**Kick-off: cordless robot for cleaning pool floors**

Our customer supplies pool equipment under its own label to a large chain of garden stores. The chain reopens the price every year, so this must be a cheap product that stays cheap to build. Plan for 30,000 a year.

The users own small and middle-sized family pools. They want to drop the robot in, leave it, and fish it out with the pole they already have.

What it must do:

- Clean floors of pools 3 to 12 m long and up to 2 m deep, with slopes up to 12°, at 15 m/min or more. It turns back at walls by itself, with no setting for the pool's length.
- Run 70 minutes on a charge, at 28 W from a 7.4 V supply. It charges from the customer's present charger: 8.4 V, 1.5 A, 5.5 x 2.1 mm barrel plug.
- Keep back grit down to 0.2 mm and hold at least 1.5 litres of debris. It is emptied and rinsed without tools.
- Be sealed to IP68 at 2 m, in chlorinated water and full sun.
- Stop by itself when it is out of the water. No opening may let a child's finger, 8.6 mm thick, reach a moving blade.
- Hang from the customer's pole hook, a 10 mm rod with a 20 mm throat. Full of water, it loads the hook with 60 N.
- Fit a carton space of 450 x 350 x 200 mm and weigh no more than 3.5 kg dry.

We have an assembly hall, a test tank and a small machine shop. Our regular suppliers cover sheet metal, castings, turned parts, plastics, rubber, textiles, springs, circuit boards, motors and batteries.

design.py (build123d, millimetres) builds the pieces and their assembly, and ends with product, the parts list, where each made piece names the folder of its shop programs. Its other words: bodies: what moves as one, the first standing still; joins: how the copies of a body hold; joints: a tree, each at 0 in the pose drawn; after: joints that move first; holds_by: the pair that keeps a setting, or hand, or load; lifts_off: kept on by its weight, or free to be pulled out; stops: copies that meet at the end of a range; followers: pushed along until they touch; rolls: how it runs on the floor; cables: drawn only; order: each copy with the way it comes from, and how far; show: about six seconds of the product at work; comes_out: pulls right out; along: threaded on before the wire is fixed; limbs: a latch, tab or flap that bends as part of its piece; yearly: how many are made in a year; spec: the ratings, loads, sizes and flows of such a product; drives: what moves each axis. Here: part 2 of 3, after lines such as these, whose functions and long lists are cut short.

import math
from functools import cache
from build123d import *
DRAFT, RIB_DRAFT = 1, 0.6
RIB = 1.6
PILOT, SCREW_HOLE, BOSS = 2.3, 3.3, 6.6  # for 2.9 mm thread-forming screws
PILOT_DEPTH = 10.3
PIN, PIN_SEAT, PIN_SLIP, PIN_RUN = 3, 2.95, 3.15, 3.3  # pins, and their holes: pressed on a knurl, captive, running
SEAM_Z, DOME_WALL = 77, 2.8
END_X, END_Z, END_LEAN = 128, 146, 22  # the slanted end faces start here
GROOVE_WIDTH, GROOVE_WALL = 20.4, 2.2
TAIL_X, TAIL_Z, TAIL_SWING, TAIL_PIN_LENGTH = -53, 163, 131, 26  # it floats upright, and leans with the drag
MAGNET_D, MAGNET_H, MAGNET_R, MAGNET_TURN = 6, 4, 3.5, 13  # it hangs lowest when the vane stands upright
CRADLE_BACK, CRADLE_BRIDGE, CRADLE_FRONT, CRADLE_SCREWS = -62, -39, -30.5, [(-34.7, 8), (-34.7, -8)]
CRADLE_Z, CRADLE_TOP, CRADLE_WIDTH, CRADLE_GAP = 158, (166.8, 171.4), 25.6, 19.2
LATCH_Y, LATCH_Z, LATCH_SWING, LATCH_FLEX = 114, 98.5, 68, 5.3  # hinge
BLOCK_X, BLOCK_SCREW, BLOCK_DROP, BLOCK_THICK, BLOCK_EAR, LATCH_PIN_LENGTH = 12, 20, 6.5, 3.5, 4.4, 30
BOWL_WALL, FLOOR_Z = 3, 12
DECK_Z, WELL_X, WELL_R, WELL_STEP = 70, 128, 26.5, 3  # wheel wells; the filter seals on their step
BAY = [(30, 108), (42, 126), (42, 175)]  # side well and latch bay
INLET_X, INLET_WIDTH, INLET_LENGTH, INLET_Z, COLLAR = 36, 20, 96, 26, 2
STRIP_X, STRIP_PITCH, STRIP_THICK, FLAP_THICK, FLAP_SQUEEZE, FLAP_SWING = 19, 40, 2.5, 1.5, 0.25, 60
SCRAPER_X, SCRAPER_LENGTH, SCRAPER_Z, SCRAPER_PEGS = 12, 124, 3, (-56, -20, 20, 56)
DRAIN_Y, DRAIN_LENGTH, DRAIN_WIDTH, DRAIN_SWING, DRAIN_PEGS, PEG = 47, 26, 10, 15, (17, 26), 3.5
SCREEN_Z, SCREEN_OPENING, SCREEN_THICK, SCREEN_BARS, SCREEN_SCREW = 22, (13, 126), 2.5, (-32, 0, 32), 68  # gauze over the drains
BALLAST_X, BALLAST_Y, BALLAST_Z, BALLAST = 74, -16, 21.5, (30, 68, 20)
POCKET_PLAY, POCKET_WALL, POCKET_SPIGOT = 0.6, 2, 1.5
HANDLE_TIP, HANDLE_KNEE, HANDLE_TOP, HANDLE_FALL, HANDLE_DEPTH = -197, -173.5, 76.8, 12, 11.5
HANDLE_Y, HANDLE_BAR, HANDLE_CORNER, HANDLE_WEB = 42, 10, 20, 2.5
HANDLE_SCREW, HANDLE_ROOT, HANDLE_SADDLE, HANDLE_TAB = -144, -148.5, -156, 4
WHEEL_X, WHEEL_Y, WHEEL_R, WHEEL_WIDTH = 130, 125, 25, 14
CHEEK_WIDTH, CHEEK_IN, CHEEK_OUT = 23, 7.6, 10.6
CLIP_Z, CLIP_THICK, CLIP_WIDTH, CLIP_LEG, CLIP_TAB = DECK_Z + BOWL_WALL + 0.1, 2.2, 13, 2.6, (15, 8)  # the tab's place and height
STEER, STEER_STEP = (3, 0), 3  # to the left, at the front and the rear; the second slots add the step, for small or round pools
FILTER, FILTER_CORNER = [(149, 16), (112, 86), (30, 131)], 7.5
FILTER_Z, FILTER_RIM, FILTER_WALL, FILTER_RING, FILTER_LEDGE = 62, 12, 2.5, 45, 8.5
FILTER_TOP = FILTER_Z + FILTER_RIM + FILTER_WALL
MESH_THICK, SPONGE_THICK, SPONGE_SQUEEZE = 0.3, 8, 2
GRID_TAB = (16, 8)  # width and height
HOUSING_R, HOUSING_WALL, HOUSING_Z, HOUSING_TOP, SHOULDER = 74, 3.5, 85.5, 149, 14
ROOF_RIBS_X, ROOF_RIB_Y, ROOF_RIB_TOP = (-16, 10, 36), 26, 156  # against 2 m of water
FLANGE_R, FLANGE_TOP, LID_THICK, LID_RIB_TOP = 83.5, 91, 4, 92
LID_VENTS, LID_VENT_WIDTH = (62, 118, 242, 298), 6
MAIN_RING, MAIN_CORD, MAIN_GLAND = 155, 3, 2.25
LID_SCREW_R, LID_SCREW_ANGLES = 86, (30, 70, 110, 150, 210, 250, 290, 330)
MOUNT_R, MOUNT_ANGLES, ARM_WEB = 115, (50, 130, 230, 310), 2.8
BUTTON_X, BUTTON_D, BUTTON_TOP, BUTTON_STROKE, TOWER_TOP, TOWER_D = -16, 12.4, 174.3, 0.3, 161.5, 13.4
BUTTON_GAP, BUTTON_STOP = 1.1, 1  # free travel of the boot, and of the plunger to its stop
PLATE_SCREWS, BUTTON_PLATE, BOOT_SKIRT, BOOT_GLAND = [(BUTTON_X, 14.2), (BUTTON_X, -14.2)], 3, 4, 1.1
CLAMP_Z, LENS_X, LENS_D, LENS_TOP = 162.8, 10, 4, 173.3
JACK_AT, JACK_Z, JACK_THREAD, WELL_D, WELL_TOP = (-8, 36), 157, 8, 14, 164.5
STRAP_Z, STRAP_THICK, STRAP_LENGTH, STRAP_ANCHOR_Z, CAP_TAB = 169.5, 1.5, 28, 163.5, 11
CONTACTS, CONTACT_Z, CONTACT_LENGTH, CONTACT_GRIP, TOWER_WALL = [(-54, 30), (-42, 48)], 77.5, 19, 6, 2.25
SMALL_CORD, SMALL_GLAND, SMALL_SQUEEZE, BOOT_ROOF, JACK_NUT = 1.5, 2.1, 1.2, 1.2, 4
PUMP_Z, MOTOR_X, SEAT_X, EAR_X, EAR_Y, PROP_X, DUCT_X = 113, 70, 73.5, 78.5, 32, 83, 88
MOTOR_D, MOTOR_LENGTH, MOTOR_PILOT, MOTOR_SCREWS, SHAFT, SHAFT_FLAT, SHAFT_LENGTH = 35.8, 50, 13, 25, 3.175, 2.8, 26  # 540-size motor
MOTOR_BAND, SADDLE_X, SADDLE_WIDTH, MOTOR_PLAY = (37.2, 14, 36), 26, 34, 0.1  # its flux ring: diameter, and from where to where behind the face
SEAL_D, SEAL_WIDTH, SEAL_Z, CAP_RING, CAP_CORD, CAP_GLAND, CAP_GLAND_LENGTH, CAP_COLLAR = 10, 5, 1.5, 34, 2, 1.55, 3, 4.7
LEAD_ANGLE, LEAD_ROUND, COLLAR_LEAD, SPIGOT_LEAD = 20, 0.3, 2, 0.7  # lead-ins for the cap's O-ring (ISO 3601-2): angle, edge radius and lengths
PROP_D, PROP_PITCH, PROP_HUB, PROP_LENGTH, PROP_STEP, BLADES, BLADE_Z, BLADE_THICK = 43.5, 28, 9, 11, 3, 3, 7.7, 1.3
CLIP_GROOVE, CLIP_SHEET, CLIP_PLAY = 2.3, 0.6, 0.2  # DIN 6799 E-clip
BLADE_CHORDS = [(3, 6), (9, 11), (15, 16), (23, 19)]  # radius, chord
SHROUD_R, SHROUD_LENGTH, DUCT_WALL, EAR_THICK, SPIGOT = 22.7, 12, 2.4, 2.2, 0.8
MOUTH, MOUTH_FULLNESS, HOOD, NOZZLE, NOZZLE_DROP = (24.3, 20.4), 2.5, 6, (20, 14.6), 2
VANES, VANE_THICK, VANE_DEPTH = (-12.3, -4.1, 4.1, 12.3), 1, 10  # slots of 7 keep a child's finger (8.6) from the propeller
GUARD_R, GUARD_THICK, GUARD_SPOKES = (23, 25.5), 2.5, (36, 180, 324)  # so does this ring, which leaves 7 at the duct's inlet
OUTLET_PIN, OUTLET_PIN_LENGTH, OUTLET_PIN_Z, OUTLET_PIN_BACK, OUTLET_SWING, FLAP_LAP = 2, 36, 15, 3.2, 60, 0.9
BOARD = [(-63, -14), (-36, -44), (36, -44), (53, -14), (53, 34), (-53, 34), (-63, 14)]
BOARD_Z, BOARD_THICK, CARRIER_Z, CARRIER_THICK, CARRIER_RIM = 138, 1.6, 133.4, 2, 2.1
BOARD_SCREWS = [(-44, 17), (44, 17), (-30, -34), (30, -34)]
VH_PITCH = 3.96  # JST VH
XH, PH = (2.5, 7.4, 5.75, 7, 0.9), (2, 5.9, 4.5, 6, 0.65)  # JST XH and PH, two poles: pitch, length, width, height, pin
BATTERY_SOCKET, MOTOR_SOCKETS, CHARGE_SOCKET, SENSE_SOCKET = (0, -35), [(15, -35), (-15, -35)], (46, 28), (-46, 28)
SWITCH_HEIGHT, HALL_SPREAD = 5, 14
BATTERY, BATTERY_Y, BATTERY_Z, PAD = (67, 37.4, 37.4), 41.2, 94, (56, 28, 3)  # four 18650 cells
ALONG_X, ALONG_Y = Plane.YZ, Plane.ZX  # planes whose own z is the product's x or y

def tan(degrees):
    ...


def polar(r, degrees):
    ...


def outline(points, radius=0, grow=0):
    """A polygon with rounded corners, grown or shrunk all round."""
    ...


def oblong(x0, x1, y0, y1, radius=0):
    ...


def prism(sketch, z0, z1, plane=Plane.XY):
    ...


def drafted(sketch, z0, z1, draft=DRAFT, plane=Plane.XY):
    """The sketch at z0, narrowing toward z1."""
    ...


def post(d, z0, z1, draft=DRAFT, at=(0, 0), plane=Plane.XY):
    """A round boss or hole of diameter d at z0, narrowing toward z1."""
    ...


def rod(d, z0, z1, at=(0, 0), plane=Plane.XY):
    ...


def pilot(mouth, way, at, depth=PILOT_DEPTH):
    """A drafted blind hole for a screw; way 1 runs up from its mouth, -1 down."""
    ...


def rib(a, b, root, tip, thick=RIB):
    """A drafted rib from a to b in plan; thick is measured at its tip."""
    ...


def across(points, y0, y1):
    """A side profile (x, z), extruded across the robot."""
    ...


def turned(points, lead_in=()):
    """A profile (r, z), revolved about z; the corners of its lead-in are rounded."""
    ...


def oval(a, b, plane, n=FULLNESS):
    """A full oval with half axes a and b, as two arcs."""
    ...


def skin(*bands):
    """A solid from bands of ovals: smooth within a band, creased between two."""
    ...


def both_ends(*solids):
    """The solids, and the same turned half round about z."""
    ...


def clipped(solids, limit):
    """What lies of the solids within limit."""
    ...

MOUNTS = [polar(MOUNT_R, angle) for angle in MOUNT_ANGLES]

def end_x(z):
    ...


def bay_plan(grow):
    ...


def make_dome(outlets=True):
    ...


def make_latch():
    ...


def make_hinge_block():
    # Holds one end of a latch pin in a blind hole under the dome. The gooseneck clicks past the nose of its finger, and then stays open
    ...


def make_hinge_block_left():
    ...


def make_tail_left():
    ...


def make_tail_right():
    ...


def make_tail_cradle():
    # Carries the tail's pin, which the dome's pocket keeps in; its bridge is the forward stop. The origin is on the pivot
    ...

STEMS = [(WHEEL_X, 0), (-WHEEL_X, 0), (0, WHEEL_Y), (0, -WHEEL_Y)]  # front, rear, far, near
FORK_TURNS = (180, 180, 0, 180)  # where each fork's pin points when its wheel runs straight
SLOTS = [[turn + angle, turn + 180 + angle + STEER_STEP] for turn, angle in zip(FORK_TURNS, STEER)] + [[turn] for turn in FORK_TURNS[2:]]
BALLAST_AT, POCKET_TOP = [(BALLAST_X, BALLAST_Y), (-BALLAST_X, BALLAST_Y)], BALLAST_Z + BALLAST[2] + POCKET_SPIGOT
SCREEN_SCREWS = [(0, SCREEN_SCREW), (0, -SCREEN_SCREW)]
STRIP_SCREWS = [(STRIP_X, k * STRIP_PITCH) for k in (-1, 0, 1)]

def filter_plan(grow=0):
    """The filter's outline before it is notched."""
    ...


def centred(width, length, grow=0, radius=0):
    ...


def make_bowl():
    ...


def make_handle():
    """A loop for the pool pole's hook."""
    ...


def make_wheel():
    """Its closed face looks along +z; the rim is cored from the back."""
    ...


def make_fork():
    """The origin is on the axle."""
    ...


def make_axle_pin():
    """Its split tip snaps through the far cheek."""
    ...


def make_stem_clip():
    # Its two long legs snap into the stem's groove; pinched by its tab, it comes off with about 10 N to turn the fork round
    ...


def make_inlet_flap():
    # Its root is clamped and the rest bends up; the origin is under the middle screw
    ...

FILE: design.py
def make_clamp_strip():
    # Its spigots bottom on the bowl's bosses and so set the flap's squeeze
    gap, half = FLAP_THICK - FLAP_SQUEEZE, INLET_LENGTH / 2 + COLLAR + 1.5
    with BuildPart() as strip:
        add(prism(oblong(-BOSS / 2 - 1, INLET_X - INLET_WIDTH / 2 - STRIP_X - 1, -half, half, 1.5), gap, gap + STRIP_THICK))
        add([rod(5.4, 0, gap, (0, y)) for _, y in STRIP_SCREWS])
        add([rod(SCREW_HOLE, 0, gap + STRIP_THICK, (0, y)) for _, y in STRIP_SCREWS], mode=Mode.SUBTRACT)
    return strip.part


def peg(at, grip=BOWL_WALL):
    """A barbed peg that is pulled through a wall."""
    r = PEG / 2
    return turned([(0, -0.5), (r, -0.5), (r, grip), (r + 0.7, grip), (r + 0.7, grip + 0.5), (r - 0.6, grip + 3), (0, grip + 3)]).moved(Pos(*at))


def make_scraper():
    # A soft lip behind each inlet; the origin is on the bowl's underside
    drop = FLOOR_Z - SCRAPER_Z
    with BuildPart() as scraper:
        add(prism(outline([(-3, 0), (3, 0), (3, -1.5), (1.1, -2), (0.5, -drop), (-0.5, -drop), (-1.1, -2), (-3, -1.5)]), -SCRAPER_LENGTH / 2, SCRAPER_LENGTH / 2, Plane.XZ))
        add([peg((0, y)) for y in SCRAPER_PEGS])
    return scraper.part


def make_drain_flap():
    # Suction holds it shut; out of the pool the water's weight bends it open
    half = DRAIN_WIDTH / 2 + 3
    with BuildPart() as flap:
        add(prism(oblong(-half, half, DRAIN_PEGS[0] - 5, DRAIN_Y + DRAIN_LENGTH / 2 + 3, 4), 0, -FLAP_THICK))
        add([peg((0, y)) for y in DRAIN_PEGS])
    return flap.part


def make_drain_screen():
    # Moulded onto its gauze. It stands on a collar, above the settled sand, and keeps the dirt in while the bowl drains
    width, length = SCREEN_OPENING
    with BuildPart() as screen:
        with BuildSketch():
            add(centred(width, length, COLLAR + 1, 3))
            SlotCenterToCenter(2 * SCREEN_SCREW, BOSS + 2, rotation=90)
            add(centred(width, length, -0.5, 2), mode=Mode.SUBTRACT)
            with Locations(*[(0, y) for y in SCREEN_BARS]):
                Rectangle(width, 3)
            with Locations(*SCREEN_SCREWS):
                Circle(SCREW_HOLE / 2, mode=Mode.SUBTRACT)
        extrude(amount=SCREEN_THICK)
    return screen.part


def make_drain_mesh():
    # The filter's gauze
    width, length = SCREEN_OPENING
    with BuildPart() as mesh:
        add(prism(centred(width + 1, length, COLLAR, 2), 0, MESH_THICK))
    return mesh.part


def make_ballast():
    with BuildPart() as plate:
        Box(*BALLAST, align=(Align.CENTER, Align.CENTER, Align.MIN))
    return plate.part


def make_ballast_cover():
    # Welded on ultrasonically, it keeps the water from the steel; its spigot locates it and holds the plate down
    with BuildPart() as cover:
        add(prism(centred(*BALLAST[:2], POCKET_PLAY + POCKET_WALL - 0.2, POCKET_WALL + 0.2), 0, POCKET_WALL))  # drawn as welded, without its energy director
        add(prism(centred(*BALLAST[:2], POCKET_PLAY - 0.1, 1), 0, -POCKET_SPIGOT).cut(prism(centred(*BALLAST[:2], -RIB, 1), 0, -POCKET_SPIGOT)))
    return cover.part


@cache
def filter_outline(inset=0, corner=FILTER_CORNER):
    """The filter's notched outline, drawn in by inset."""
    room = BOWL_WALL + (DECK_Z + BOWL_WALL - FILTER_Z) * tan(DRAFT) + 0.6
    with BuildSketch() as plan:
        add(filter_plan(0.5))
        add([bay_plan(room), bay_plan(room).rotate(Axis.Z, 180)], mode=Mode.SUBTRACT)
        with GridLocations(2 * WELL_X, 0, 2, 1):
            Circle(WELL_R + room, mode=Mode.SUBTRACT)
        offset(amount=-corner)
        offset(amount=corner - inset)
    return plan.sketch


def make_filter_frame():
    """Moulded onto the mesh, which bonds to its ledge and spokes; the origin is on its seat."""
    wall, ledge = FILTER_WALL, FILTER_LEDGE
    with BuildPart() as frame:
        add([drafted(filter_outline(0.2), 0, FILTER_RIM, RIB_DRAFT), drafted(filter_outline(0, 1.5), 0, wall - 0.5, 2 * DRAFT)])  # the foot covers the seat's corners
        add([drafted(filter_outline(wall - 0.1), FILTER_RIM, wall, RIB_DRAFT), prism(filter_outline(ledge), 0, wall)], mode=Mode.SUBTRACT)
        with BuildSketch():
            Circle(FILTER_RING + 2.5)
            Rectangle(2 * WHEEL_X, 5)
            Rectangle(5, 2 * WHEEL_X)
            Circle(FILTER_RING - 2.5, mode=Mode.SUBTRACT)
            add(filter_outline(wall), mode=Mode.INTERSECT)
        extrude(amount=wall)
    return frame.part


def make_filter_mesh():
    """Polyester gauze with 180 micron openings."""
    with BuildPart() as mesh:
        add(prism(filter_outline(FILTER_WALL + 0.05), 0, MESH_THICK))
    return mesh.part


def make_filter_sponge():
    with BuildPart() as sponge:
        add(prism(filter_outline(FILTER_WALL + 0.05), 0, SPONGE_THICK))
    return sponge.part


def make_filter_grid():
    """Nests in the frame. The cover presses it onto the sponge, which keeps the frame on its seat with about 10 N; the origin is on the frame's rim."""
    wall, foot = FILTER_WALL, FILTER_WALL + MESH_THICK + SPONGE_THICK - SPONGE_SQUEEZE - FILTER_RIM
    (tab_width, tab_high), tab_y = GRID_TAB, BAY[0][1] - 2 * BOWL_WALL + 0.3
    with BuildPart() as grid:
        add([prism(filter_outline(0.3), 0, wall), drafted(filter_outline(wall + 0.5), 0, foot, RIB_DRAFT)])
        add(drafted(filter_outline(2 * wall + 0.3), foot, wall, RIB_DRAFT), mode=Mode.SUBTRACT)
        ring = post(2 * FILTER_RING + 2.2, wall, foot, RIB_DRAFT).cut(post(2 * FILTER_RING - 2, foot, wall, RIB_DRAFT))
        bars = [rib(polar(-2 * WHEEL_X, turn), polar(2 * WHEEL_X, turn), wall, foot, 2) for turn in (0, 90)]
        bars += [rib(polar(FILTER_RING, turn), polar(2 * WHEEL_X, turn), wall, foot, 2) for turn in (37, 143, 217, 323)]
        add([ring, *clipped(bars, prism(filter_outline(1.5 * wall + 0.4), foot, wall))])
        # Finger tabs; a filter that is put in upside down stands on them, and the cover won't shut
        add(both_ends(rib((-tab_width / 2, tab_y), (tab_width / 2, tab_y), wall, wall + tab_high, 2)))
    return grid.part


# ---------------------------------------------------------------- sealed pump unit
LID_SCREWS = [polar(LID_SCREW_R, angle) for angle in LID_SCREW_ANGLES]
CEILING, LID_Z, BOARD_TOP = HOUSING_TOP - HOUSING_WALL, HOUSING_Z - LID_THICK, BOARD_Z + BOARD_THICK
SEAT_TOP, CLIP_X = PUMP_Z + MOTOR_D / 2 + 1, PROP_X + PROP_LENGTH + CLIP_PLAY
MOUTH_X = end_x(PUMP_Z) - (DOME_WALL + 0.4) / math.cos(math.radians(END_LEAN))


def housing_form(wall):
    """The cup with its two flats and the charging tower, wall under its surface."""
    r, top, flat = HOUSING_R + HOUSING_WALL - wall, HOUSING_TOP - wall, SEAT_X - wall * (SEAT_X - MOTOR_X) / HOUSING_WALL
    ledge, lean = LID_RIB_TOP - wall, lambda z: (SEAT_TOP - z) * tan(RIB_DRAFT) * wall / HOUSING_WALL
    with BuildPart() as form:
        add(post(2 * r, HOUSING_Z - wall, top))
        fillet(form.edges().sort_by(Axis.Z)[-1], SHOULDER - wall)
        add(both_ends(across([(flat + lean(ledge), ledge), (2 * r, ledge), (2 * r, top), (flat + lean(top), top)], -r, r)), mode=Mode.SUBTRACT)
        thin = wall * TOWER_WALL / HOUSING_WALL
        add([post(WELL_D + 12 - 2 * thin, top - 1, JACK_Z - thin, at=JACK_AT)])
    return form.part


def housing_ports(past=1):
    """What a side core forms in one end of the housing: motor pilot, motor screws and duct screws."""
    holes = [rod(MOTOR_PILOT + 0.1, MOTOR_X - past, SEAT_X, (0, PUMP_Z), ALONG_X)]
    holes += [rod(3.4, MOTOR_X - past, SEAT_X, (side * MOTOR_SCREWS / 2, PUMP_Z), ALONG_X) for side in (1, -1)]
    return holes + [rod(PILOT, EAR_X - 7.5, EAR_X, (side * EAR_Y, PUMP_Z), ALONG_X) for side in (1, -1)]


def make_housing():
    groove, collar_r = (MAIN_RING + MAIN_CORD) / 2, CAP_RING / 2 + CAP_GLAND
    with BuildPart() as housing:
        add(housing_form(0))
        # Flange with the lid's bosses, and the four arms that it hangs by
        add([post(2 * FLANGE_R, HOUSING_Z, FLANGE_TOP), *(post(BOSS + 0.8, HOUSING_Z, HOUSING_Z + PILOT_DEPTH + 1.8, at=at) for at in LID_SCREWS)])
        arm = outline([(FLANGE_R - 3, -13), (MOUNT_R + 6, -4), (MOUNT_R + 6, 4), (FLANGE_R - 3, 13)], 2.5)
        pocket = outline([(FLANGE_R + 0.5, -10), (MOUNT_R + 4, -2.6), (MOUNT_R + 4, 2.6), (FLANGE_R + 0.5, 10)], 1)
        arm = drafted(arm, HOUSING_Z, FLANGE_TOP).cut(prism(pocket, HOUSING_Z, FLANGE_TOP - ARM_WEB), rod(BOSS, HOUSING_Z, FLANGE_TOP - ARM_WEB, (MOUNT_R, 0)))
        add([arm.rotate(Axis.Z, angle) for angle in MOUNT_ANGLES])
        add([rib(polar(HOUSING_R, angle), polar(LID_SCREW_R - 2, angle), FLANGE_TOP, HOUSING_Z + PILOT_DEPTH + 1, 2.4) for angle in LID_SCREW_ANGLES])
        add(both_ends(*(post(BOSS + 0.6, MOTOR_X - 5, EAR_X, at=(side * EAR_Y, PUMP_Z), plane=ALONG_X) for side in (1, -1))))
        # Collars that the seal caps' O-rings bear on; each mouth is wider than the free ring
        lead_in = [(collar_r + COLLAR_LEAD * tan(LEAD_ANGLE), CAP_COLLAR), (collar_r, CAP_COLLAR - COLLAR_LEAD)]
        collar = turned([(collar_r, -1), (collar_r + 2.7, -1), (collar_r + 2.6, CAP_COLLAR), *lead_in], lead_in)
        add(both_ends(collar.moved(Pos(SEAT_X, 0, PUMP_Z) * ALONG_X.location), prism(oblong(SEAT_X - 1, SEAT_X + CAP_COLLAR - 0.5, -8, 8), FLANGE_TOP - 0.5, LID_RIB_TOP + 1.5)))
        # Roof: towers for button, lens and charging well, the button plate's bosses, and ribs
        add([post(TOWER_D + 0.5, CEILING, TOWER_TOP, at=(BUTTON_X, 0)), post(LENS_D + 6, CEILING, TOWER_TOP, at=(LENS_X, 0)), post(WELL_D + 4.4, JACK_Z - 1, WELL_TOP, at=JACK_AT)])
        add([post(BOSS + 0.4, CEILING, CLAMP_Z, at=at) for at in PLATE_SCREWS])
        reach = lambda off: math.sqrt((HOUSING_R - SHOULDER - 3) ** 2 - off ** 2)
        add([rib((x, -reach(x)), (x, reach(x)), CEILING, ROOF_RIB_TOP, 2) for x in ROOF_RIBS_X]
            + [rib((-reach(y), y), (reach(y), y), CEILING, ROOF_RIB_TOP, 2) for y in (ROOF_RIB_Y, -ROOF_RIB_Y)])
        add(housing_form(HOUSING_WALL), mode=Mode.SUBTRACT)
        # Motor seats and board bosses
        seats = [oblong(MOTOR_X, MOTOR_X + 1, side * (MOTOR_SCREWS / 2 - 2.2 - RIB), side * (MOTOR_SCREWS / 2 - 2.2)) for side in (1, -1)]
        add(both_ends(*(prism(seat, PUMP_Z - 12, SEAT_TOP + 1) for seat in seats)))
        add([post(BOSS + 0.2, CEILING + 1, BOARD_TOP, at=at) for at in BOARD_SCREWS])
        holes = [turned([(groove - 2, HOUSING_Z), (groove + 2, HOUSING_Z), (groove + 1.95, HOUSING_Z + MAIN_GLAND), (groove - 1.95, HOUSING_Z + MAIN_GLAND)])]
        holes += [pilot(HOUSING_Z, 1, at) for at in LID_SCREWS] + [pilot(CLAMP_Z, -1, at, PILOT_DEPTH + 2) for at in PLATE_SCREWS]
        holes += [rod(SCREW_HOLE, HOUSING_Z, FLANGE_TOP, at) for at in MOUNTS]
        holes += [rod(PILOT, BOARD_TOP, HOUSING_TOP - 1.8, at) for at in BOARD_SCREWS]
        holes += [post(4.7, CEILING - 1, TOWER_TOP, RIB_DRAFT, (BUTTON_X, 0)), post(LENS_D + 0.5, CEILING - 1, TOWER_TOP, 0.5, (LENS_X, 0)), rod(LENS_D + 2 * SMALL_SQUEEZE, TOWER_TOP - SMALL_GLAND, TOWER_TOP, (LENS_X, 0))]
        holes += [post(WELL_D + 0.2, WELL_TOP, JACK_Z, at=JACK_AT), rod(JACK_THREAD + 0.2, CEILING, JACK_Z, JACK_AT)]
        add(holes + both_ends(*housing_ports()), mode=Mode.SUBTRACT)
    return housing.part


def make_lid():
    """Closes the housing from below; its feet and its rim hold the middle of the filter down."""
    foot, rim = FILTER_TOP, HOUSING_R - 1.1
    hoop = lambda r, root, tip, thick=1.8: post(2 * r + thick, root, tip, RIB_DRAFT).cut(post(2 * r - thick, tip, root, RIB_DRAFT))
    with BuildPart() as lid:
        with BuildSketch(Plane.XY.offset(LID_Z)):
            Circle(FLANGE_R)
            for angle in LID_SCREW_ANGLES:
                with Locations(Pos(*polar(FLANGE_R, angle)) * Rot(0, 0, angle)):
                    SlotCenterToCenter(2 * (LID_SCREW_R - FLANGE_R), BOSS + 2)
        extrude(amount=LID_THICK)
        # Spigot, and ribs against the water's pressure
        add([hoop(rim - 1, HOUSING_Z, HOUSING_Z + 2.5), hoop(FILTER_RING, HOUSING_Z, LID_RIB_TOP), hoop(FILTER_RING / 3, HOUSING_Z, LID_RIB_TOP)])
        add([rib(polar(FILTER_RING / 3, angle), polar(MOTOR_X - 2, angle), HOUSING_Z, LID_RIB_TOP) for angle in range(0, 360, 30) if angle not in (120, 150)]
            + [rib(polar(FILTER_RING / 3, angle), polar(FILTER_RING + 8, angle), HOUSING_Z, LID_RIB_TOP) for angle in (120, 150)])
        add([rib(polar(FILTER_RING - 6, angle), polar(FILTER_RING + 6, angle), LID_Z, foot, 2) for angle in range(15, 360, 60)])
        # A rim under the O-ring keeps the lid straight between its screws; gaps where it bends least let the air out
        gaps = [rib(polar(HOUSING_R, angle), polar(FLANGE_R, angle), foot, LID_Z, LID_VENT_WIDTH) for angle in LID_VENTS]
        add(hoop((MAIN_RING + MAIN_CORD) / 2, LID_Z, foot, 3).cut(*gaps))
        # Posts carry the water contacts down past the rim's edge, out of any bubble
        add([post(9, root, tip, at=at) for at in CONTACTS for root, tip in ((HOUSING_Z, HOUSING_Z + 4.5), (LID_Z, CONTACT_Z))])
        # Saddles under the motors' backs
        saddle = rib((SADDLE_X, -SADDLE_WIDTH / 2), (SADDLE_X, SADDLE_WIDTH / 2), HOUSING_Z, PUMP_Z - 14, 2)
        add(both_ends(saddle.cut(rod(MOTOR_D + 2 * MOTOR_PLAY, 0, MOTOR_X, (0, PUMP_Z), ALONG_X))))
        holes = [rod(SCREW_HOLE, LID_Z, HOUSING_Z, at) for at in LID_SCREWS]
        holes += [hole for at in CONTACTS for hole in (rod(PIN_SEAT, CONTACT_Z, LID_RIB_TOP, at), rod(PIN + 2 * SMALL_SQUEEZE, CONTACT_Z, CONTACT_Z + SMALL_GLAND, at))]
        add(holes, mode=Mode.SUBTRACT)
    return lid.part


CONTACT_PROFILE = [(0, 1.5), (2.9, 1.5), (3.2, 1.2), (3.2, 0), (PIN / 2, 0), (PIN / 2, 0.5 - CONTACT_LENGTH), (PIN / 2 - 0.3, -CONTACT_LENGTH), (0, -CONTACT_LENGTH)]


def make_water_contact():
    """The origin is under its head."""
    with BuildPart() as contact:
        add(turned(CONTACT_PROFILE))
    return contact.part


def make_seal_cap():
    """Plugs the housing's collar over the motor's screws, holds the shaft seal, stands the duct off and guards its inlet; the origin is on the housing's flat."""
    spigot, roof, ear, reach = CAP_RING / 2, 2.8, EAR_X - SEAT_X, DUCT_X - SEAT_X
    seat, hub = SEAL_Z + SEAL_WIDTH, SEAL_D / 2 + 2.4
    # The O-ring slides on over the lead-in, and the shoulder behind it pushes it into the collar
    lead_in, shoulder = [(spigot - SPIGOT_LEAD * tan(LEAD_ANGLE), 0), (spigot, SPIGOT_LEAD)], spigot + CAP_GLAND - 0.15
    with BuildPart() as cap:
        add(turned([(2, seat), (SEAL_D / 2 - 0.15, seat), (SEAL_D / 2 - 0.1, SEAL_Z + 0.4), (SEAL_D / 2 + 0.3, SEAL_Z - 0.3), (MOTOR_PILOT / 2 + 0.05, SEAL_Z - 0.3),
                    (MOTOR_PILOT / 2 + 0.05, 0), (hub + 0.8, 0), (hub + 0.9, roof), (spigot - 1.5, roof), (spigot - 1.4, 0),
                    *lead_in, (spigot, CAP_GLAND_LENGTH), (shoulder, CAP_GLAND_LENGTH), (shoulder + 0.1, ear),
                    (hub + 0.1, ear), (hub, seat + 1.5), (2, seat + 1.5)], lead_in))
        # The guard ring is open below, where the housing's flange narrows the way in
        with BuildSketch(Plane.XY.offset(ear)):
            Circle(GUARD_R[1])
            Circle(GUARD_R[0], mode=Mode.SUBTRACT)
            add([oblong(spigot - 1.5, GUARD_R[0] + 1, -1.25, 1.25).rotate(Axis.Z, angle) for angle in GUARD_SPOKES])
            add(oblong(PUMP_Z - FLANGE_TOP - 1, EAR_Y, -EAR_Y, EAR_Y), mode=Mode.SUBTRACT)
        extrude(amount=GUARD_THICK)
        for side in (1, -1):
            add(prism(oblong(-BOSS / 2 + 0.3, BOSS / 2 - 0.3, side * (hub - 1), side * EAR_Y), ear, ear + 2.5))
            add(post(BOSS + 0.6, ear, reach + SPIGOT, at=(0, side * EAR_Y)))
            add(post(SCREW_HOLE + 0.2, ear, reach + 1, 0.5, (0, side * EAR_Y)), mode=Mode.SUBTRACT)
    return cap.part


def blade_sections(reach, thick=None):
    """Sections of a blade from root to tip, each at the angle that gives the pitch; without thick, of all that lies under its middle."""
    wires = []
    for r, chord in BLADE_CHORDS:
        angle = math.atan2(PROP_PITCH, 2 * math.pi * max(r, PROP_HUB / 2))
        run = chord / 2 * math.cos(angle) + reach
        rise, half = run * math.tan(angle), (thick or 0) / 2 / math.cos(angle)
        top = [(r, -run, BLADE_Z - rise + half), (r, run, BLADE_Z + rise + half)]
        bottom = [(r, y, z - 2 * half if thick else -10) for _, y, z in reversed(top)]
        wires.append(Wire.make_polygon(top + bottom))
    return Solid.make_loft(wires)


def make_propeller():
    """The shaft's flat drives it; its thrust bears on the flat's end, and an E-clip keeps it on."""
    r, bore = PROP_HUB / 2, SHAFT + 0.13
    with BuildPart() as propeller:
        blade = blade_sections(0, BLADE_THICK) & rod(PROP_D, 0, PROP_LENGTH + 2)
        add(turned([(0, 0), (r - 0.2, 0), (r, BLADE_Z - 4), (r - 0.1, PROP_LENGTH), (0, PROP_LENGTH)]))
        add([blade.rotate(Axis.Z, k * 360 / BLADES) for k in range(BLADES)])
        with BuildSketch():
            Circle(bore / 2)
            add(oblong(SHAFT_FLAT - SHAFT / 2 + 0.05, SHAFT, -SHAFT, SHAFT), mode=Mode.SUBTRACT)
        extrude(amount=PROP_LENGTH, mode=Mode.SUBTRACT)
        add(post(bore + 0.4, 0, PROP_STEP, 3), mode=Mode.SUBTRACT)
    return propeller.part


def mouth_plane(back):
    """Parallel to the dome's end face, back behind the duct's mouth; the duct's origin is in its inlet."""
    return Plane((MOUTH_X - DUCT_X - back, 0, 0), x_dir=(0, 1, 0), z_dir=(1, 0, tan(END_LEAN)))


def mouth_oval(a, b, back, drop=0):
    """An oval on that plane, 2a wide and 2b high as seen along the duct."""
    stretch = 1 / math.cos(math.radians(END_LEAN))
    return oval(a, b * stretch, mouth_plane(back), MOUTH_FULLNESS).moved(Pos(drop * tan(END_LEAN), 0, -drop))


def duct_bore(past=0):
    ring = lambda r, x: oval(r, r, ALONG_X.offset(x), 2)
    throat = mouth_oval(MOUTH[0] - DUCT_WALL - 0.3, MOUTH[1] - DUCT_WALL + 0.3, HOOD + 2 - past)
    mouth, lip, shroud = ring(SHROUD_R + 1, -1), ring(SHROUD_R, 1), ring(SHROUD_R - 0.2, SHROUD_LENGTH)
    return skin([mouth, lip], [lip, shroud], [shroud, throat])


OUTLET_HINGE = (MOUTH_X - DUCT_X - OUTLET_PIN_BACK - OUTLET_PIN_Z * tan(END_LEAN), 0, OUTLET_PIN_Z)


def make_duct():
    """Shroud, nozzle, and the hood that the flap hangs in."""
    r = SHROUD_R + DUCT_WALL
    inlet_ring, shroud = oval(r, r, ALONG_X, 2), oval(r - 0.15, r - 0.15, ALONG_X.offset(SHROUD_LENGTH), 2)
    a, b = (size - 2 for size in MOUTH)
    with BuildPart() as duct:
        add(skin([inlet_ring, shroud], [shroud, mouth_oval(MOUTH[0] - 0.1, MOUTH[1], 0)]))
        add([drafted(oblong(*sorted((side * (r - 2), side * (EAR_Y + 5))), -5.5, 5.5, 1.5), 0, EAR_THICK + SPIGOT, plane=ALONG_X) for side in (1, -1)])
        add(duct_bore(), mode=Mode.SUBTRACT)
        add(skin([mouth_oval(a - 0.15, b - 0.15, HOOD), mouth_oval(a, b, -1)]), mode=Mode.SUBTRACT)
        add(skin([mouth_oval(*NOZZLE, HOOD + 3, NOZZLE_DROP), mouth_oval(*NOZZLE, HOOD - 1, NOZZLE_DROP)]), mode=Mode.SUBTRACT)
        # Guard vanes, just behind the flap's seat
        vanes = [rib((y, -r), (y, r), MOUTH_X - DUCT_X + 5, 2 * SHROUD_LENGTH, VANE_THICK).moved(ALONG_X.location) for y in VANES]
        add(clipped(vanes, skin([mouth_oval(a + 0.7, b + 1, HOOD + VANE_DEPTH), mouth_oval(a + 0.7, b + 1, HOOD + 0.3)])))
        holes = [hole for side in (1, -1) for hole in (rod(SCREW_HOLE, 0, 5, (side * EAR_Y, 0), ALONG_X), rod(BOSS + 0.4, 0, SPIGOT, (side * EAR_Y, 0), ALONG_X))]
        add([*holes, rod(OUTLET_PIN - 0.05, -r, r, OUTLET_HINGE[::-2], ALONG_Y)], mode=Mode.SUBTRACT)
    return duct.part


def make_outlet_flap():
    """The jet opens it, its weight and the other pump's suction shut it; the origin is on its hinge, z is square to its seat."""
    lean = math.cos(math.radians(END_LEAN))
    seat = -(HOOD - OUTLET_PIN_BACK) * lean
    centre = -(OUTLET_PIN_Z + NOZZLE_DROP) / lean + (HOOD - OUTLET_PIN_BACK) * math.sin(math.radians(END_LEAN))
    with BuildPart() as flap:
        add(Solid.extrude(Face(oval(NOZZLE[0] + FLAP_LAP, (NOZZLE[1] + FLAP_LAP) / lean, Plane((0, centre, seat)), MOUTH_FULLNESS)), (0, 0, RIB)))
        add(prism(oblong(-MOUTH[0], MOUTH[0], -0.8, MOUTH[1]), -5, 5), mode=Mode.SUBTRACT)
        for side in (1, -1):
            x0, x1 = side * 5, side * 8
            add([rod(OUTLET_PIN + 2.4, x0, x1, plane=ALONG_X), prism(outline([(0, -2.2), (0, 2.2), (-12, seat + RIB), (-12, seat), (-0.8, seat)]), x0, x1, ALONG_X)])
        add(rod(OUTLET_PIN + 0.3, -MOUTH[0], MOUTH[0], plane=ALONG_X), mode=Mode.SUBTRACT)
    return flap.part


def make_button_boot():
    """The button plate squeezes its skirt onto the tower; the origin is on the tower's top."""
    r, top, flange = BUTTON_D / 2, BUTTON_TOP - TOWER_TOP, CLAMP_Z - TOWER_TOP
    inner, outer = TOWER_D / 2 - 0.1, TOWER_D / 2 + BOOT_GLAND + 0.2
    with BuildPart() as boot:
        add(turned([(0, top), (r - 1.5, top), (r - 0.1, top - 1), (r, flange), (outer - 0.5, flange), (outer, flange - 0.5), (outer, -BOOT_SKIRT), (inner, -BOOT_SKIRT), (inner, 0),
                    (r - 1.1, 0), (r - 1.2, top - BOOT_ROOF - 0.4), (r - 1.8, top - BOOT_ROOF), (0, top - BOOT_ROOF)]))
    return boot.part


def make_button_plate():
    """Holds boot and lens on the housing; the origin is on the tower's axis, under the plate."""
    ring, lens, drop = TOWER_D / 2 + BOOT_GLAND, (LENS_X - BUTTON_X, 0), TOWER_TOP - BOOT_SKIRT + 0.5 - CLAMP_Z
    screws = [(0, y) for _, y in PLATE_SCREWS]
    with BuildPart() as plate:
        with BuildSketch():
            Circle(ring + 2.2)
            SlotCenterToCenter(math.dist(*screws), BOSS + 2, rotation=90)
            SlotCenterPoint((lens[0] / 2, 0), lens, LENS_D + 5)
            for places, d in (([(0, 0)], BUTTON_D + 0.5), ([lens], LENS_D + 0.3), (screws, SCREW_HOLE)):
                with Locations(*places):
                    Circle(d / 2, mode=Mode.SUBTRACT)
        extrude(amount=BUTTON_PLATE)
        add(turned([(ring, 0), (ring + 2.2, 0), (ring + 2.1, drop), (ring + 0.5, drop), (ring + 0.05, drop + 0.8)]))
    return plate.part


def make_plunger():
    """Leads the finger's push from the boot down to the switch, until its collar meets the tower; the origin is at its tip."""
    tip = BOARD_TOP + SWITCH_HEIGHT
    length, collar = BUTTON_TOP - BOOT_ROOF - BUTTON_GAP - tip, TOWER_TOP + BUTTON_STOP - tip
    with BuildPart() as plunger:
        add(turned([(0, 0), (1.5, 0), (2, 0.5), (2, collar), (4, collar), (4, collar + 2), (2, collar + 2), (2, length - 2), (4, length - 2), (4, length), (0, length)]))
    return plunger.part


def make_lens():
    """A light pipe from the lamps on the board to the crown; it tapers both ways from its flange. The origin is on the tower's top."""
    flange, foot, top = CLAMP_Z - TOWER_TOP, BOARD_TOP + 2.4 - TOWER_TOP, LENS_TOP - TOWER_TOP
    with BuildPart() as lens:
        add([rod(LENS_D + 4.8, 0, flange), post(LENS_D, 0, foot, RIB_DRAFT), post(LENS_D, flange, top, RIB_DRAFT)])
        chamfer(lens.edges().sort_by(Axis.Z)[0], 0.3)
    return lens.part

CAP_TAB_PATH = [(WELL_D / 2, STRAP_Z - WELL_TOP), (WELL_D / 2 + 2.5, STRAP_Z - WELL_TOP), (WELL_D / 2 + 2.5 + CAP_TAB, 0)]  # (y, z) of its underside


def make_charge_cap():
    """Keeps the sealed socket's contacts dry and clean. It is peeled off by its tab, and stays on its strap; the origin is on the well's rim."""
    r, strap = WELL_D / 2, STRAP_Z - WELL_TOP
    top = strap + STRAP_THICK
    with BuildPart() as cap:
        add(turned([(0, top), (r + 2.2, top), (r + 2.2, 0), (r + 0.5, 0), (r + 0.5, -3.8), (r - 0.4, -4.8), (r - 2, -4.8), (r - 2, top - 2.5), (0, top - 2.5)]))
        with BuildSketch(Plane.XY.offset(strap)):
            add(oblong(r, STRAP_LENGTH, -2, 2))
            with Locations((STRAP_LENGTH, 0)):
                Circle(PEG / 2 + 1.2)
        extrude(amount=STRAP_THICK)
        add(peg((STRAP_LENGTH, 0), STRAP_Z - STRAP_ANCHOR_Z).moved(Pos(0, 0, strap) * Rot(180, 0, 0)))
        tab = prism(outline([*CAP_TAB_PATH, *((y, z + STRAP_THICK) for y, z in reversed(CAP_TAB_PATH))]), -r, r, ALONG_X)
        add(tab & prism(oblong(-5, 5, 0, CAP_TAB_PATH[-1][0] - 0.2, 3), -1, top + 1))
    return cap.part


def socket_pins(at, count, pitch):
    return [(at[0] + (k - (count - 1) / 2) * pitch, at[1]) for k in range(count)]


VH_PINS = socket_pins(BATTERY_SOCKET, 3, VH_PITCH) + [pin for at in MOTOR_SOCKETS for pin in socket_pins(at, 2, VH_PITCH)]
XH_PINS, PH_PINS = socket_pins(CHARGE_SOCKET, 2, XH[0]), socket_pins(SENSE_SOCKET, 2, PH[0])


def make_board():
    with BuildPart() as board:
        with BuildSketch():
            add(outline(BOARD))
            for places, d in ((BOARD_SCREWS, 3.2), (VH_PINS, 1.7), (XH_PINS, 1), (PH_PINS, 0.75)):
                with Locations(*places):
                    Circle(d / 2, mode=Mode.SUBTRACT)
        extrude(amount=BOARD_THICK)
    return board.part


def make_carrier():
    """A tray under the board, with the battery's cradle hanging from it."""
    floor, (length, width, _) = CARRIER_Z + CARRIER_THICK, BATTERY
    cradle = lambda grow: oblong(-length / 2 - grow, length / 2 + grow, BATTERY_Y - width / 2 - grow, BATTERY_Y + width / 2 + grow, grow)
    with BuildPart() as carrier:
        add([prism(outline(BOARD, grow=CARRIER_RIM), CARRIER_Z, floor), prism(cradle(2.3), CARRIER_Z, floor)])
        add(drafted(outline(BOARD, grow=CARRIER_RIM), floor, BOARD_TOP).cut(drafted(outline(BOARD, grow=0.5), BOARD_TOP, floor)))
        add([rod(BOSS, floor, BOARD_Z, at) for at in BOARD_SCREWS] + [rod(4, floor, BOARD_Z, (BUTTON_X, 0))])
        walls = drafted(cradle(2.3), CARRIER_Z, PUMP_Z, RIB_DRAFT).cut(drafted(cradle(0.6), PUMP_Z - 1, CARRIER_Z, RIB_DRAFT))
        add(walls.cut(drafted(oblong(-14, 14, 0, BATTERY_Y), PUMP_Z - 1, CARRIER_Z)))
        # Ribs that keep the motors in the lid's saddles
        band, front, back = MOTOR_BAND
        x = MOTOR_X - (front + back) / 2
        add(both_ends(rib((x, -6), (x, 6), CARRIER_Z, PUMP_Z + band / 2 + MOTOR_PLAY)))
        # Windows for the sockets
        (x0, y), (x1, _) = MOTOR_SOCKETS
        windows = [oblong(x1 - 7, x0 + 7, y - 7.5, y + 7.5, 2)] + [oblong(x - 5.5, x + 5.5, y - 4.5, y + 4.5, 1.5) for x, y in (CHARGE_SOCKET, SENSE_SOCKET)]
        add([prism(window, CARRIER_Z, floor) for window in windows] + [rod(SCREW_HOLE, CARRIER_Z, BOARD_Z, at) for at in BOARD_SCREWS], mode=Mode.SUBTRACT)
    return carrier.part


def make_battery_pad():
    with BuildPart() as pad:
        add(prism(oblong(-PAD[0] / 2, PAD[0] / 2, -PAD[1] / 2, PAD[1] / 2, 3), 0, PAD[2]))
    return pad.part


# ---------------------------------------------------------------- bought parts
def make_motor():
    """540-size can; its face is at z = 0, and the shaft points along +z."""
    with BuildPart() as motor:
        add([rod(MOTOR_D, 0, -MOTOR_LENGTH), rod(MOTOR_BAND[0], -MOTOR_BAND[1], -MOTOR_BAND[2]), rod(MOTOR_PILOT, 4.5, -MOTOR_LENGTH - 4)])
        add([prism(oblong(-2.4, 2.4, side * 12.75, side * 13.25), -MOTOR_LENGTH, -MOTOR_LENGTH - 6) for side in (1, -1)])
        add([rod(SHAFT + 0.05, 5, -MOTOR_LENGTH - 3), *(rod(3, 0, -6, (0, side * MOTOR_SCREWS / 2)) for side in (1, -1))], mode=Mode.SUBTRACT)
    return motor.part


def make_motor_shaft():
    with BuildPart() as shaft:
        add(rod(SHAFT, -MOTOR_LENGTH - 2.95, SHAFT_LENGTH))
        chamfer(shaft.edges().sort_by(Axis.Z)[-1], 0.3)
        add(prism(oblong(SHAFT_FLAT - SHAFT / 2, SHAFT, -SHAFT, SHAFT), PROP_X - MOTOR_X + PROP_STEP, SHAFT_LENGTH), mode=Mode.SUBTRACT)
        groove = CLIP_X - MOTOR_X
        add(rod(2 * SHAFT, groove, groove + CLIP_SHEET + 0.04).cut(rod(CLIP_GROOVE, 0, SHAFT_LENGTH)), mode=Mode.SUBTRACT)
    return shaft.part


def make_e_clip():
    with BuildPart() as clip:
        with BuildSketch():
            Circle(3)
            Circle(CLIP_GROOVE / 2, mode=Mode.SUBTRACT)
            add(outline([(0, -0.97), (1.2, -0.97), (3, -1.5), (3, 1.5), (1.2, 0.97), (0, 0.97)]), mode=Mode.SUBTRACT)
        extrude(amount=CLIP_SHEET)
    return clip.part


def make_shaft_seal():
    """Two lips with grease between them. It is slid on over a thin sleeve, which covers the shaft's groove and flat."""
    r, lip = SEAL_D / 2, SHAFT / 2
    with BuildPart() as seal:
        add(turned([(r, 0), (r, SEAL_WIDTH), (r - 1, SEAL_WIDTH), (r - 1, 1.5), (lip + 1.3, 1.5), (lip + 1.3, SEAL_WIDTH - 0.6), (lip + 0.3, SEAL_WIDTH - 0.6),
                    (lip - 0.04, SEAL_WIDTH - 1.6), (lip + 0.7, 1.5), (lip - 0.04, 0.4), (lip + 0.3, 0)]))
    return seal.part


def make_battery():
    with BuildPart() as pack:
        Box(*BATTERY, align=(Align.CENTER, Align.CENTER, Align.MIN))
        fillet(pack.edges().filter_by(Axis.X), 9.2)
    return pack.part


def make_switch():
    with BuildPart() as switch:
        Box(6, 6, 3.5, align=(Align.CENTER, Align.CENTER, Align.MIN))
        add(rod(3.6, 2 - BUTTON_STROKE, 3.5), mode=Mode.SUBTRACT)
    return switch.part


def make_switch_stem():
    with BuildPart() as stem:
        add(rod(3.5, 2, SWITCH_HEIGHT))
    return stem.part


def make_vh_socket(count):
    """JST VH header; the board's face is at z = 0."""
    half = count * VH_PITCH / 2
    with BuildPart() as socket:
        add([prism(oblong(-half, half, -4.8, 3.7), 0, 3.2), prism(oblong(1 - half, half - 1, 2.7, 3.7), 0, 9.4)])
        add([rod(1.6, -3.4, 10.9, at) for at in socket_pins((0, 0), count, VH_PITCH)])
    return socket.part


def make_vh_plug(count):
    half = count * VH_PITCH / 2
    with BuildPart() as plug:
        add([prism(oblong(-half, half, -4.8, 2.6), 3.2, 16.5), prism(oblong(-2, 2, 2, 5), 11, 13), prism(oblong(-2, 2, 3.8, 5), 6, 16.5)])
        add([rod(1.56, 3, 11.5, at) for at in socket_pins((0, 0), count, VH_PITCH)], mode=Mode.SUBTRACT)
    return plug.part


def make_small_socket(pitch, length, width, height, pin):
    """JST XH or PH header, two poles."""
    front, back = -0.4 * width, 0.6 * width
    with BuildPart() as socket:
        add(prism(oblong(-length / 2, length / 2, front, back), 0, height))
        add([prism(oblong(0.7 - length / 2, length / 2 - 0.7, front + 0.7, back - 0.7), 2, height), prism(oblong(-0.8, 0.8, front - 1, 0), 3, height)], mode=Mode.SUBTRACT)
        add([rod(pin, -3.4, height - 1, at) for at in socket_pins((0, 0), 2, pitch)])
    return socket.part


def make_small_plug(pitch, length, width, height, pin):
    front, back, top = -0.4 * width, 0.6 * width, height + 2.8
    with BuildPart() as plug:
        add([prism(oblong(0.75 - length / 2, length / 2 - 0.75, front + 0.75, back - 0.75), 2, top), prism(oblong(-0.7, 0.7, front + 0.1, 0), 3.2, top)])
        add([rod(pin - 0.04, 2, height - 0.5, at) for at in socket_pins((0, 0), 2, pitch)], mode=Mode.SUBTRACT)
    return plug.part


def make_receptacle():
    """Crimped on a wire; its two spring jaws are pushed onto a water contact."""
    with BuildPart() as receptacle:
        add([rod(PIN + 1, 0, 7), rod(2.4, 7, 11)])
        add([rod(PIN - 0.06, 0, CONTACT_GRIP), prism(oblong(-PIN, PIN, -0.3, 0.3), 0, CONTACT_GRIP)], mode=Mode.SUBTRACT)
    return receptacle.part


def make_jack():
    """5.5 x 2.1 panel socket, M8 thread; its back is potted, and its flange has a groove for an O-ring, so it is tight without the cap."""
    with BuildPart() as jack:
        add([rod(13, 0, 2.4).cut(rod(12, 0, SMALL_SQUEEZE)), rod(JACK_THREAD, SMALL_SQUEEZE, -8), rod(6.5, -8, -13)])
        add(rod(5.7, 2.4, -7).cut(rod(2, 0.5, -7)), mode=Mode.SUBTRACT)
    return jack.part


def make_jack_nut():
    with BuildPart() as nut:
        with BuildSketch():
            RegularPolygon(13 / 2, 6, major_radius=False)
            Circle(4, mode=Mode.SUBTRACT)
        extrude(amount=JACK_NUT)
    return nut.part


def make_screw(length, d=2.9, point=2.3):
    """Pan head, cross recess; the origin is under the head."""
    with BuildPart() as screw:
        add(turned([(0, 2.4), (1.8, 2.4), (2.75, 1.3), (2.75, 0), (d / 2, 0), (d / 2, point - length), (max(d / 2 - point / 2, 0.3), -length), (0, -length)]))
        add([prism(oblong(-1.4, 1.4, -0.3, 0.3), 1.1, 2.4).rotate(Axis.Z, turn) for turn in (0, 90)], mode=Mode.SUBTRACT)
    return screw.part


def make_pin(d, length):
    with BuildPart() as pin:
        add(rod(d, 0, length))
        chamfer(pin.edges().filter_by(GeomType.CIRCLE), d / 10)
    return pin.part


def make_o_ring(bore, cord):
    with BuildPart() as ring:
        Torus((bore + cord) / 2, cord / 2)
    return ring.part


def make_magnet():
    with BuildPart() as magnet:
        add(rod(MAGNET_D, 0, MAGNET_H))
        chamfer(magnet.edges().filter_by(GeomType.CIRCLE), 0.2)
    return magnet.part


# ---------------------------------------------------------------- where everything stands
ENDS = [Rot(0, 0, 0), Rot(0, 0, 180)]  # front or far, then rear or near
FLIP, OUTWARD, TO_VIEWER = Rot(180, 0, 0), Rot(0, 90, 0), Rot(90, 0, 0)
PUMPS = [end * Pos(0, 0, PUMP_Z) for end in ENDS]
HINGES = [end * Pos(0, LATCH_Y, LATCH_Z) for end in ENDS]
FLAP_HINGES = [pump * Pos(DUCT_X, 0, 0) * Plane(OUTLET_HINGE, x_dir=(0, 1, 0), z_dir=mouth_plane(0).z_dir).location for pump in PUMPS]
TAIL_PIVOT = Pos(TAIL_X, 0, TAIL_Z)
FORKS = [Pos(*at, WHEEL_R) * Rot(0, 0, slots[0]) for at, slots in zip(STEMS, SLOTS)]
AXLES = [fork * Rot(-90, 0, 0) for fork in FORKS]
WHEEL_TURNS = (34, 0, 0, 30)
UNDER_BOARD = lambda at: Pos(*at, BOARD_Z) * FLIP
MOTOR_HEADERS = [UNDER_BOARD(at) * end for at, end in zip(MOTOR_SOCKETS, ENDS)]  # turned to each other, so that both have plus on pin 2
FILTER_SEAT = Pos(0, 0, FILTER_Z)

if __name__ == "__main__":
    latch, block, wheel, fork, axle, clip = make_latch(), make_hinge_block(), make_wheel(), make_fork(), make_axle_pin(), make_stem_clip()
    inlet_flap, strip, scraper, drain, ballast, cover = make_inlet_flap(), make_clamp_strip(), make_scraper(), make_drain_flap(), make_ballast(), make_ballast_cover()
    motor, shaft, cap, seal, propeller, duct, outlet_flap = make_motor(), make_motor_shaft(), make_seal_cap(), make_shaft_seal(), make_propeller(), make_duct(), make_outlet_flap()
    contact, receptacle, pad, contact_ring, cap_ring = make_water_contact(), make_receptacle(), make_battery_pad(), make_o_ring(PIN, SMALL_CORD), make_o_ring(CAP_RING, CAP_CORD)
    short, medium, long, motor_screw = make_screw(9.5), make_screw(13), make_screw(19), make_screw(8, 3, 0.4)
    hinge_pin, outlet_pin = make_pin(PIN, LATCH_PIN_LENGTH), make_pin(OUTLET_PIN, OUTLET_PIN_LENGTH)
    e_clip, left_block, vh_socket, vh_plug = make_e_clip(), make_hinge_block_left(), make_vh_socket(2), make_vh_plug(2)
    strip_top = INLET_Z + FLAP_THICK - FLAP_SQUEEZE + STRIP_THICK
    assembly = Compound(children=[
        Pos() * make_bowl(),  # Bowl-1
        Pos() * make_handle(),  # Handle-1
        *[Pos(HANDLE_SCREW, y, HANDLE_TOP) * medium for y in (HANDLE_Y, -HANDLE_Y)],  # Handle screw
        *[end * Pos(STRIP_X, 0, INLET_Z) * inlet_flap for end in ENDS],  # Inlet flap
        *[end * Pos(STRIP_X, 0, INLET_Z) * strip for end in ENDS],  # Clamp strip
        *[end * Pos(*at, strip_top) * medium for end in ENDS for at in STRIP_SCREWS],  # Strip screw
        *[end * Pos(SCRAPER_X, 0, FLOOR_Z) * scraper for end in ENDS],  # Scraper
        *[end * Pos(0, 0, FLOOR_Z) * drain for end in ENDS],  # Drain flap
        Pos(0, 0, SCREEN_Z) * make_drain_screen(),  # Drain screen-1
        Pos(0, 0, SCREEN_Z + SCREEN_THICK) * make_drain_mesh(),  # Drain mesh-1
        *[Pos(*at, SCREEN_Z + SCREEN_THICK) * short for at in SCREEN_SCREWS],  # Screen screw
        *[Pos(*at, BALLAST_Z) * ballast for at in BALLAST_AT],  # Ballast plate
        *[Pos(*at, POCKET_TOP) * cover for at in BALLAST_AT],  # Ballast cover
        *[place * fork for place in FORKS],  # Fork
        *[place * Rot(0, 0, turn) * wheel for place, turn in zip(AXLES, WHEEL_TURNS)],  # Wheel
        *[place * Pos(0, 0, CHEEK_OUT) * axle for place in AXLES],  # Axle pin
        *[Pos(*at, CLIP_Z) * Rot(0, 0, turn) * clip for at, turn in zip(STEMS, FORK_TURNS)],  # Stem clip
        FILTER_SEAT * make_filter_frame(),  # Filter frame-1
        FILTER_SEAT * Pos(0, 0, FILTER_WALL) * make_filter_mesh(),  # Filter mesh-1
        FILTER_SEAT * Pos(0, 0, FILTER_WALL + MESH_THICK) * make_filter_sponge(),  # Filter sponge-1
        FILTER_SEAT * Pos(0, 0, FILTER_RIM) * make_filter_grid(),  # Filter grid-1
        Pos() * make_dome(),  # Dome-1
        *[hinge * latch for hinge in HINGES],  # Latch
        *[hinge * OUTWARD * Pos(0, 0, -LATCH_PIN_LENGTH / 2) * hinge_pin for hinge in HINGES],  # Latch pin
        *[hinge * Pos(BLOCK_X, 0, 0) * block for hinge in HINGES],  # Hinge block
        *[hinge * ENDS[1] * Pos(BLOCK_X, 0, 0) * left_block for hinge in HINGES],  # Hinge block left
        *[hinge * side * Pos(BLOCK_SCREW, 0, -BLOCK_DROP - BLOCK_THICK) * FLIP * medium for hinge in HINGES for side in ENDS],  # Block screw
        TAIL_PIVOT * make_tail_left(),  # Tail left-1
        TAIL_PIVOT * make_tail_right(),  # Tail right-1
        TAIL_PIVOT * Rot(0, 90 - MAGNET_TURN, 0) * Pos(0, 0, MAGNET_R) * make_magnet(),  # Magnet-1
        TAIL_PIVOT * make_tail_cradle(),  # Tail cradle-1
        TAIL_PIVOT * TO_VIEWER * Pos(0, 0, -TAIL_PIN_LENGTH / 2) * make_pin(PIN, TAIL_PIN_LENGTH),  # Tail pin-1
        *[Pos(*at, CRADLE_Z - GROOVE_WALL) * FLIP * short for at in CRADLE_SCREWS],  # Cradle screw
        Pos() * make_housing(),  # Housing-1
        *[Pos(*at, FLANGE_TOP - ARM_WEB) * FLIP * medium for at in MOUNTS],  # Unit screw
        Pos() * make_lid(),  # Lid-1
        Pos(0, 0, HOUSING_Z + MAIN_GLAND / 2) * make_o_ring(MAIN_RING, MAIN_CORD),  # Lid O-ring-1
        *[Pos(*at, LID_Z) * FLIP * medium for at in LID_SCREWS],  # Lid screw
        *[Pos(*at, CONTACT_Z) * FLIP * contact for at in CONTACTS],  # Water contact
        *[Pos(*at, CONTACT_Z + SMALL_GLAND / 2) * contact_ring for at in CONTACTS],  # Contact O-ring
        *[Pos(*at, CONTACT_Z + CONTACT_LENGTH - CONTACT_GRIP) * receptacle for at in CONTACTS],  # Contact receptacle
        *[pump * Pos(MOTOR_X, 0, 0) * OUTWARD * motor for pump in PUMPS],  # Motor
        *[pump * Pos(MOTOR_X, 0, 0) * OUTWARD * shaft for pump in PUMPS],  # Motor shaft
        *[pump * Pos(SEAT_X, side * MOTOR_SCREWS / 2, 0) * OUTWARD * motor_screw for pump in PUMPS for side in (1, -1)],  # Motor screw
        *[pump * Pos(SEAT_X, 0, 0) * OUTWARD * cap for pump in PUMPS],  # Seal cap
        *[pump * Pos(SEAT_X + CAP_GLAND_LENGTH / 2, 0, 0) * OUTWARD * cap_ring for pump in PUMPS],  # Cap O-ring
        *[pump * Pos(SEAT_X + SEAL_Z, 0, 0) * OUTWARD * seal for pump in PUMPS],  # Shaft seal
        *[pump * Pos(PROP_X, 0, 0) * OUTWARD * propeller for pump in PUMPS],  # Propeller
        *[pump * Pos(CLIP_X, 0, 0) * OUTWARD * e_clip for pump in PUMPS],  # Propeller clip
        *[pump * Pos(DUCT_X, 0, 0) * duct for pump in PUMPS],  # Duct
        *[pump * Pos(DUCT_X + EAR_THICK + SPIGOT, side * EAR_Y, 0) * OUTWARD * long for pump in PUMPS for side in (1, -1)],  # Duct screw
        *[hinge * outlet_flap for hinge in FLAP_HINGES],  # Outlet flap
        *[hinge * OUTWARD * Pos(0, 0, -OUTLET_PIN_LENGTH / 2) * outlet_pin for hinge in FLAP_HINGES],  # Outlet pin
        Pos(0, 0, BOARD_Z) * make_board(),  # Board-1
        Pos() * make_carrier(),  # Carrier-1
        *[Pos(*at, CARRIER_Z) * FLIP * medium for at in BOARD_SCREWS],  # Board screw
        Pos(BUTTON_X, 0, BOARD_TOP) * make_switch(),  # Switch-1
        Pos(BUTTON_X, 0, BOARD_TOP) * make_switch_stem(),  # Switch stem-1
        Pos(BUTTON_X, 0, BOARD_TOP + SWITCH_HEIGHT) * make_plunger(),  # Plunger-1
        Pos(BUTTON_X, 0, TOWER_TOP) * make_button_boot(),  # Button boot-1
        Pos(BUTTON_X, 0, CLAMP_Z) * make_button_plate(),  # Button plate-1
        *[Pos(*at, CLAMP_Z + BUTTON_PLATE) * medium for at in PLATE_SCREWS],  # Plate screw
        Pos(LENS_X, 0, TOWER_TOP) * make_lens(),  # Lens-1
        Pos(LENS_X, 0, TOWER_TOP - SMALL_GLAND / 2) * make_o_ring(LENS_D, SMALL_CORD),  # Lens O-ring-1
        Pos(*JACK_AT, JACK_Z) * make_jack(),  # Charging socket-1
        Pos(*JACK_AT, JACK_Z + SMALL_SQUEEZE / 2) * make_o_ring(JACK_THREAD, SMALL_CORD),  # Socket O-ring-1
        Pos(*JACK_AT, JACK_Z - TOWER_WALL - JACK_NUT) * make_jack_nut(),  # Socket nut-1
        Pos(*JACK_AT, WELL_TOP) * make_charge_cap(),  # Charge cap-1
        Pos(0, BATTERY_Y, BATTERY_Z) * make_battery(),  # Battery pack-1
        *[Pos(0, BATTERY_Y, z) * pad for z in (CARRIER_Z - PAD[2], LID_RIB_TOP)],  # Battery pad
        UNDER_BOARD(BATTERY_SOCKET) * make_vh_socket(3),  # Battery header-1
        UNDER_BOARD(BATTERY_SOCKET) * make_vh_plug(3),  # Battery plug-1
        *[place * vh_socket for place in MOTOR_HEADERS],  # Motor header
        *[place * vh_plug for place in MOTOR_HEADERS],  # Motor plug
        UNDER_BOARD(CHARGE_SOCKET) * make_small_socket(*XH),  # Small header-1
        UNDER_BOARD(CHARGE_SOCKET) * make_small_plug(*XH),  # Small plug-1
        UNDER_BOARD(SENSE_SOCKET) * make_small_socket(*PH),  # Sense header-1
        UNDER_BOARD(SENSE_SOCKET) * make_small_plug(*PH),  # Sense plug-1
    ])


# ---------------------------------------------------------------- the product
def made(name, material, finish, **more):
    return {name: {"folder": name.lower().replace(" ", "_"), "material": material, "finish": finish, **more}}


def copies(name, *numbers):
    return [f"{name}-{n}" for n in numbers]


def put(names, way=None, travel=40, **more):
    return {"put": [names] if isinstance(names, str) else names, **({"from": way, "travel": travel} if way else {}), **more}


def hinge_joint(name, on, at, axis, **more):
    return {"name": name, "type": "hinge", "on": on, "moves": name, "at": list(at), "axis": axis, **more}


def lead(d, colour, *stations):
    return {"d": d, "finish": colour + " plastic", "through": [["cover", list(at), list(way)] for at, way in stations]}


WHITE, BLACK, YELLOW, GREY = "#e2e2de plastic", "#141414 plastic", "#e0bc2c plastic", "#c4c6c8 plastic"
UP, DOWN, FAR, NEAR, FRONT, REAR = [0, 0, 1], [0, 0, -1], [0, 1, 0], [0, -1, 0], [1, 0, 0], [-1, 0, 0]
SIDES = [(1, "front", FRONT, REAR), (2, "rear", REAR, FRONT)]
CORNERS = ["front", "rear", "far", "near"]
AXLE_WAYS = [[*polar(1, 90 + angle), 0] for angle in STEER] + [FAR, FAR]
MOTOR_NAME = "brushed DC motor 540, 7.4 V 28 W, 4400 rpm, 0.042 N m, with thermal cut-out"
SWITCH_NAME = "tact switch 6 x 6 x 5, 2.6 N, 12 V 50 mA"
STAINLESS = {"material": "stainless steel 316", "finish": "stainless steel"}
DETENTS = [(f"{side} {hand}detent", f"{block}-{n}", n, out[0], way) for (n, _, out, _), side in zip(SIDES, CORNERS[2:])
           for hand, block, way in (("", "Hinge block", 1), ("left ", "Hinge block left", -1))]
OPENED = {"far latch": LATCH_SWING, "near latch": LATCH_SWING, "cover": 80}
PLUG_Z, SMALL_PLUG_Z, TAB_X, LEAD_Z = BOARD_Z - 16.5, BOARD_Z - XH[3] - 2.8, MOTOR_X - MOTOR_LENGTH - 4, PUMP_Z - 12


SERVICE_LOOPS = [[((-58, 30, 122), UP), ((-55.5, 36, 128), FAR), ((-53, 42, 122), DOWN), ((-51, 42, 112), DOWN), ((-48.5, 35, 105), NEAR)],
                 [((-42, 54, 128), UP), ((-42, 48, 134), NEAR), ((-42, 42, 128), DOWN), ((-42, 42, 112), DOWN), ((-43, 35, 105), NEAR)]]


def motor_leads(side, socket):
    """Red runs from the outer pin to the motor's plus tab, which is the near one at the front and the far one at the rear."""
    (far_x, y), (near_x, _) = socket_pins(socket, 2, VH_PITCH)
    near_colour, far_colour = ("red", "black")[::side]
    return [lead(1.8, near_colour, ((side * TAB_X, -13.3, PUMP_Z), (0, -1, -0.2)), ((near_x, y, PLUG_Z), UP)),
            lead(1.8, far_colour, ((side * TAB_X, 13, PUMP_Z - 2.4), DOWN), ((far_x, 2, LEAD_Z), NEAR), ((far_x, y + 14, LEAD_Z + 2), NEAR), ((far_x, y, PLUG_Z), UP))]
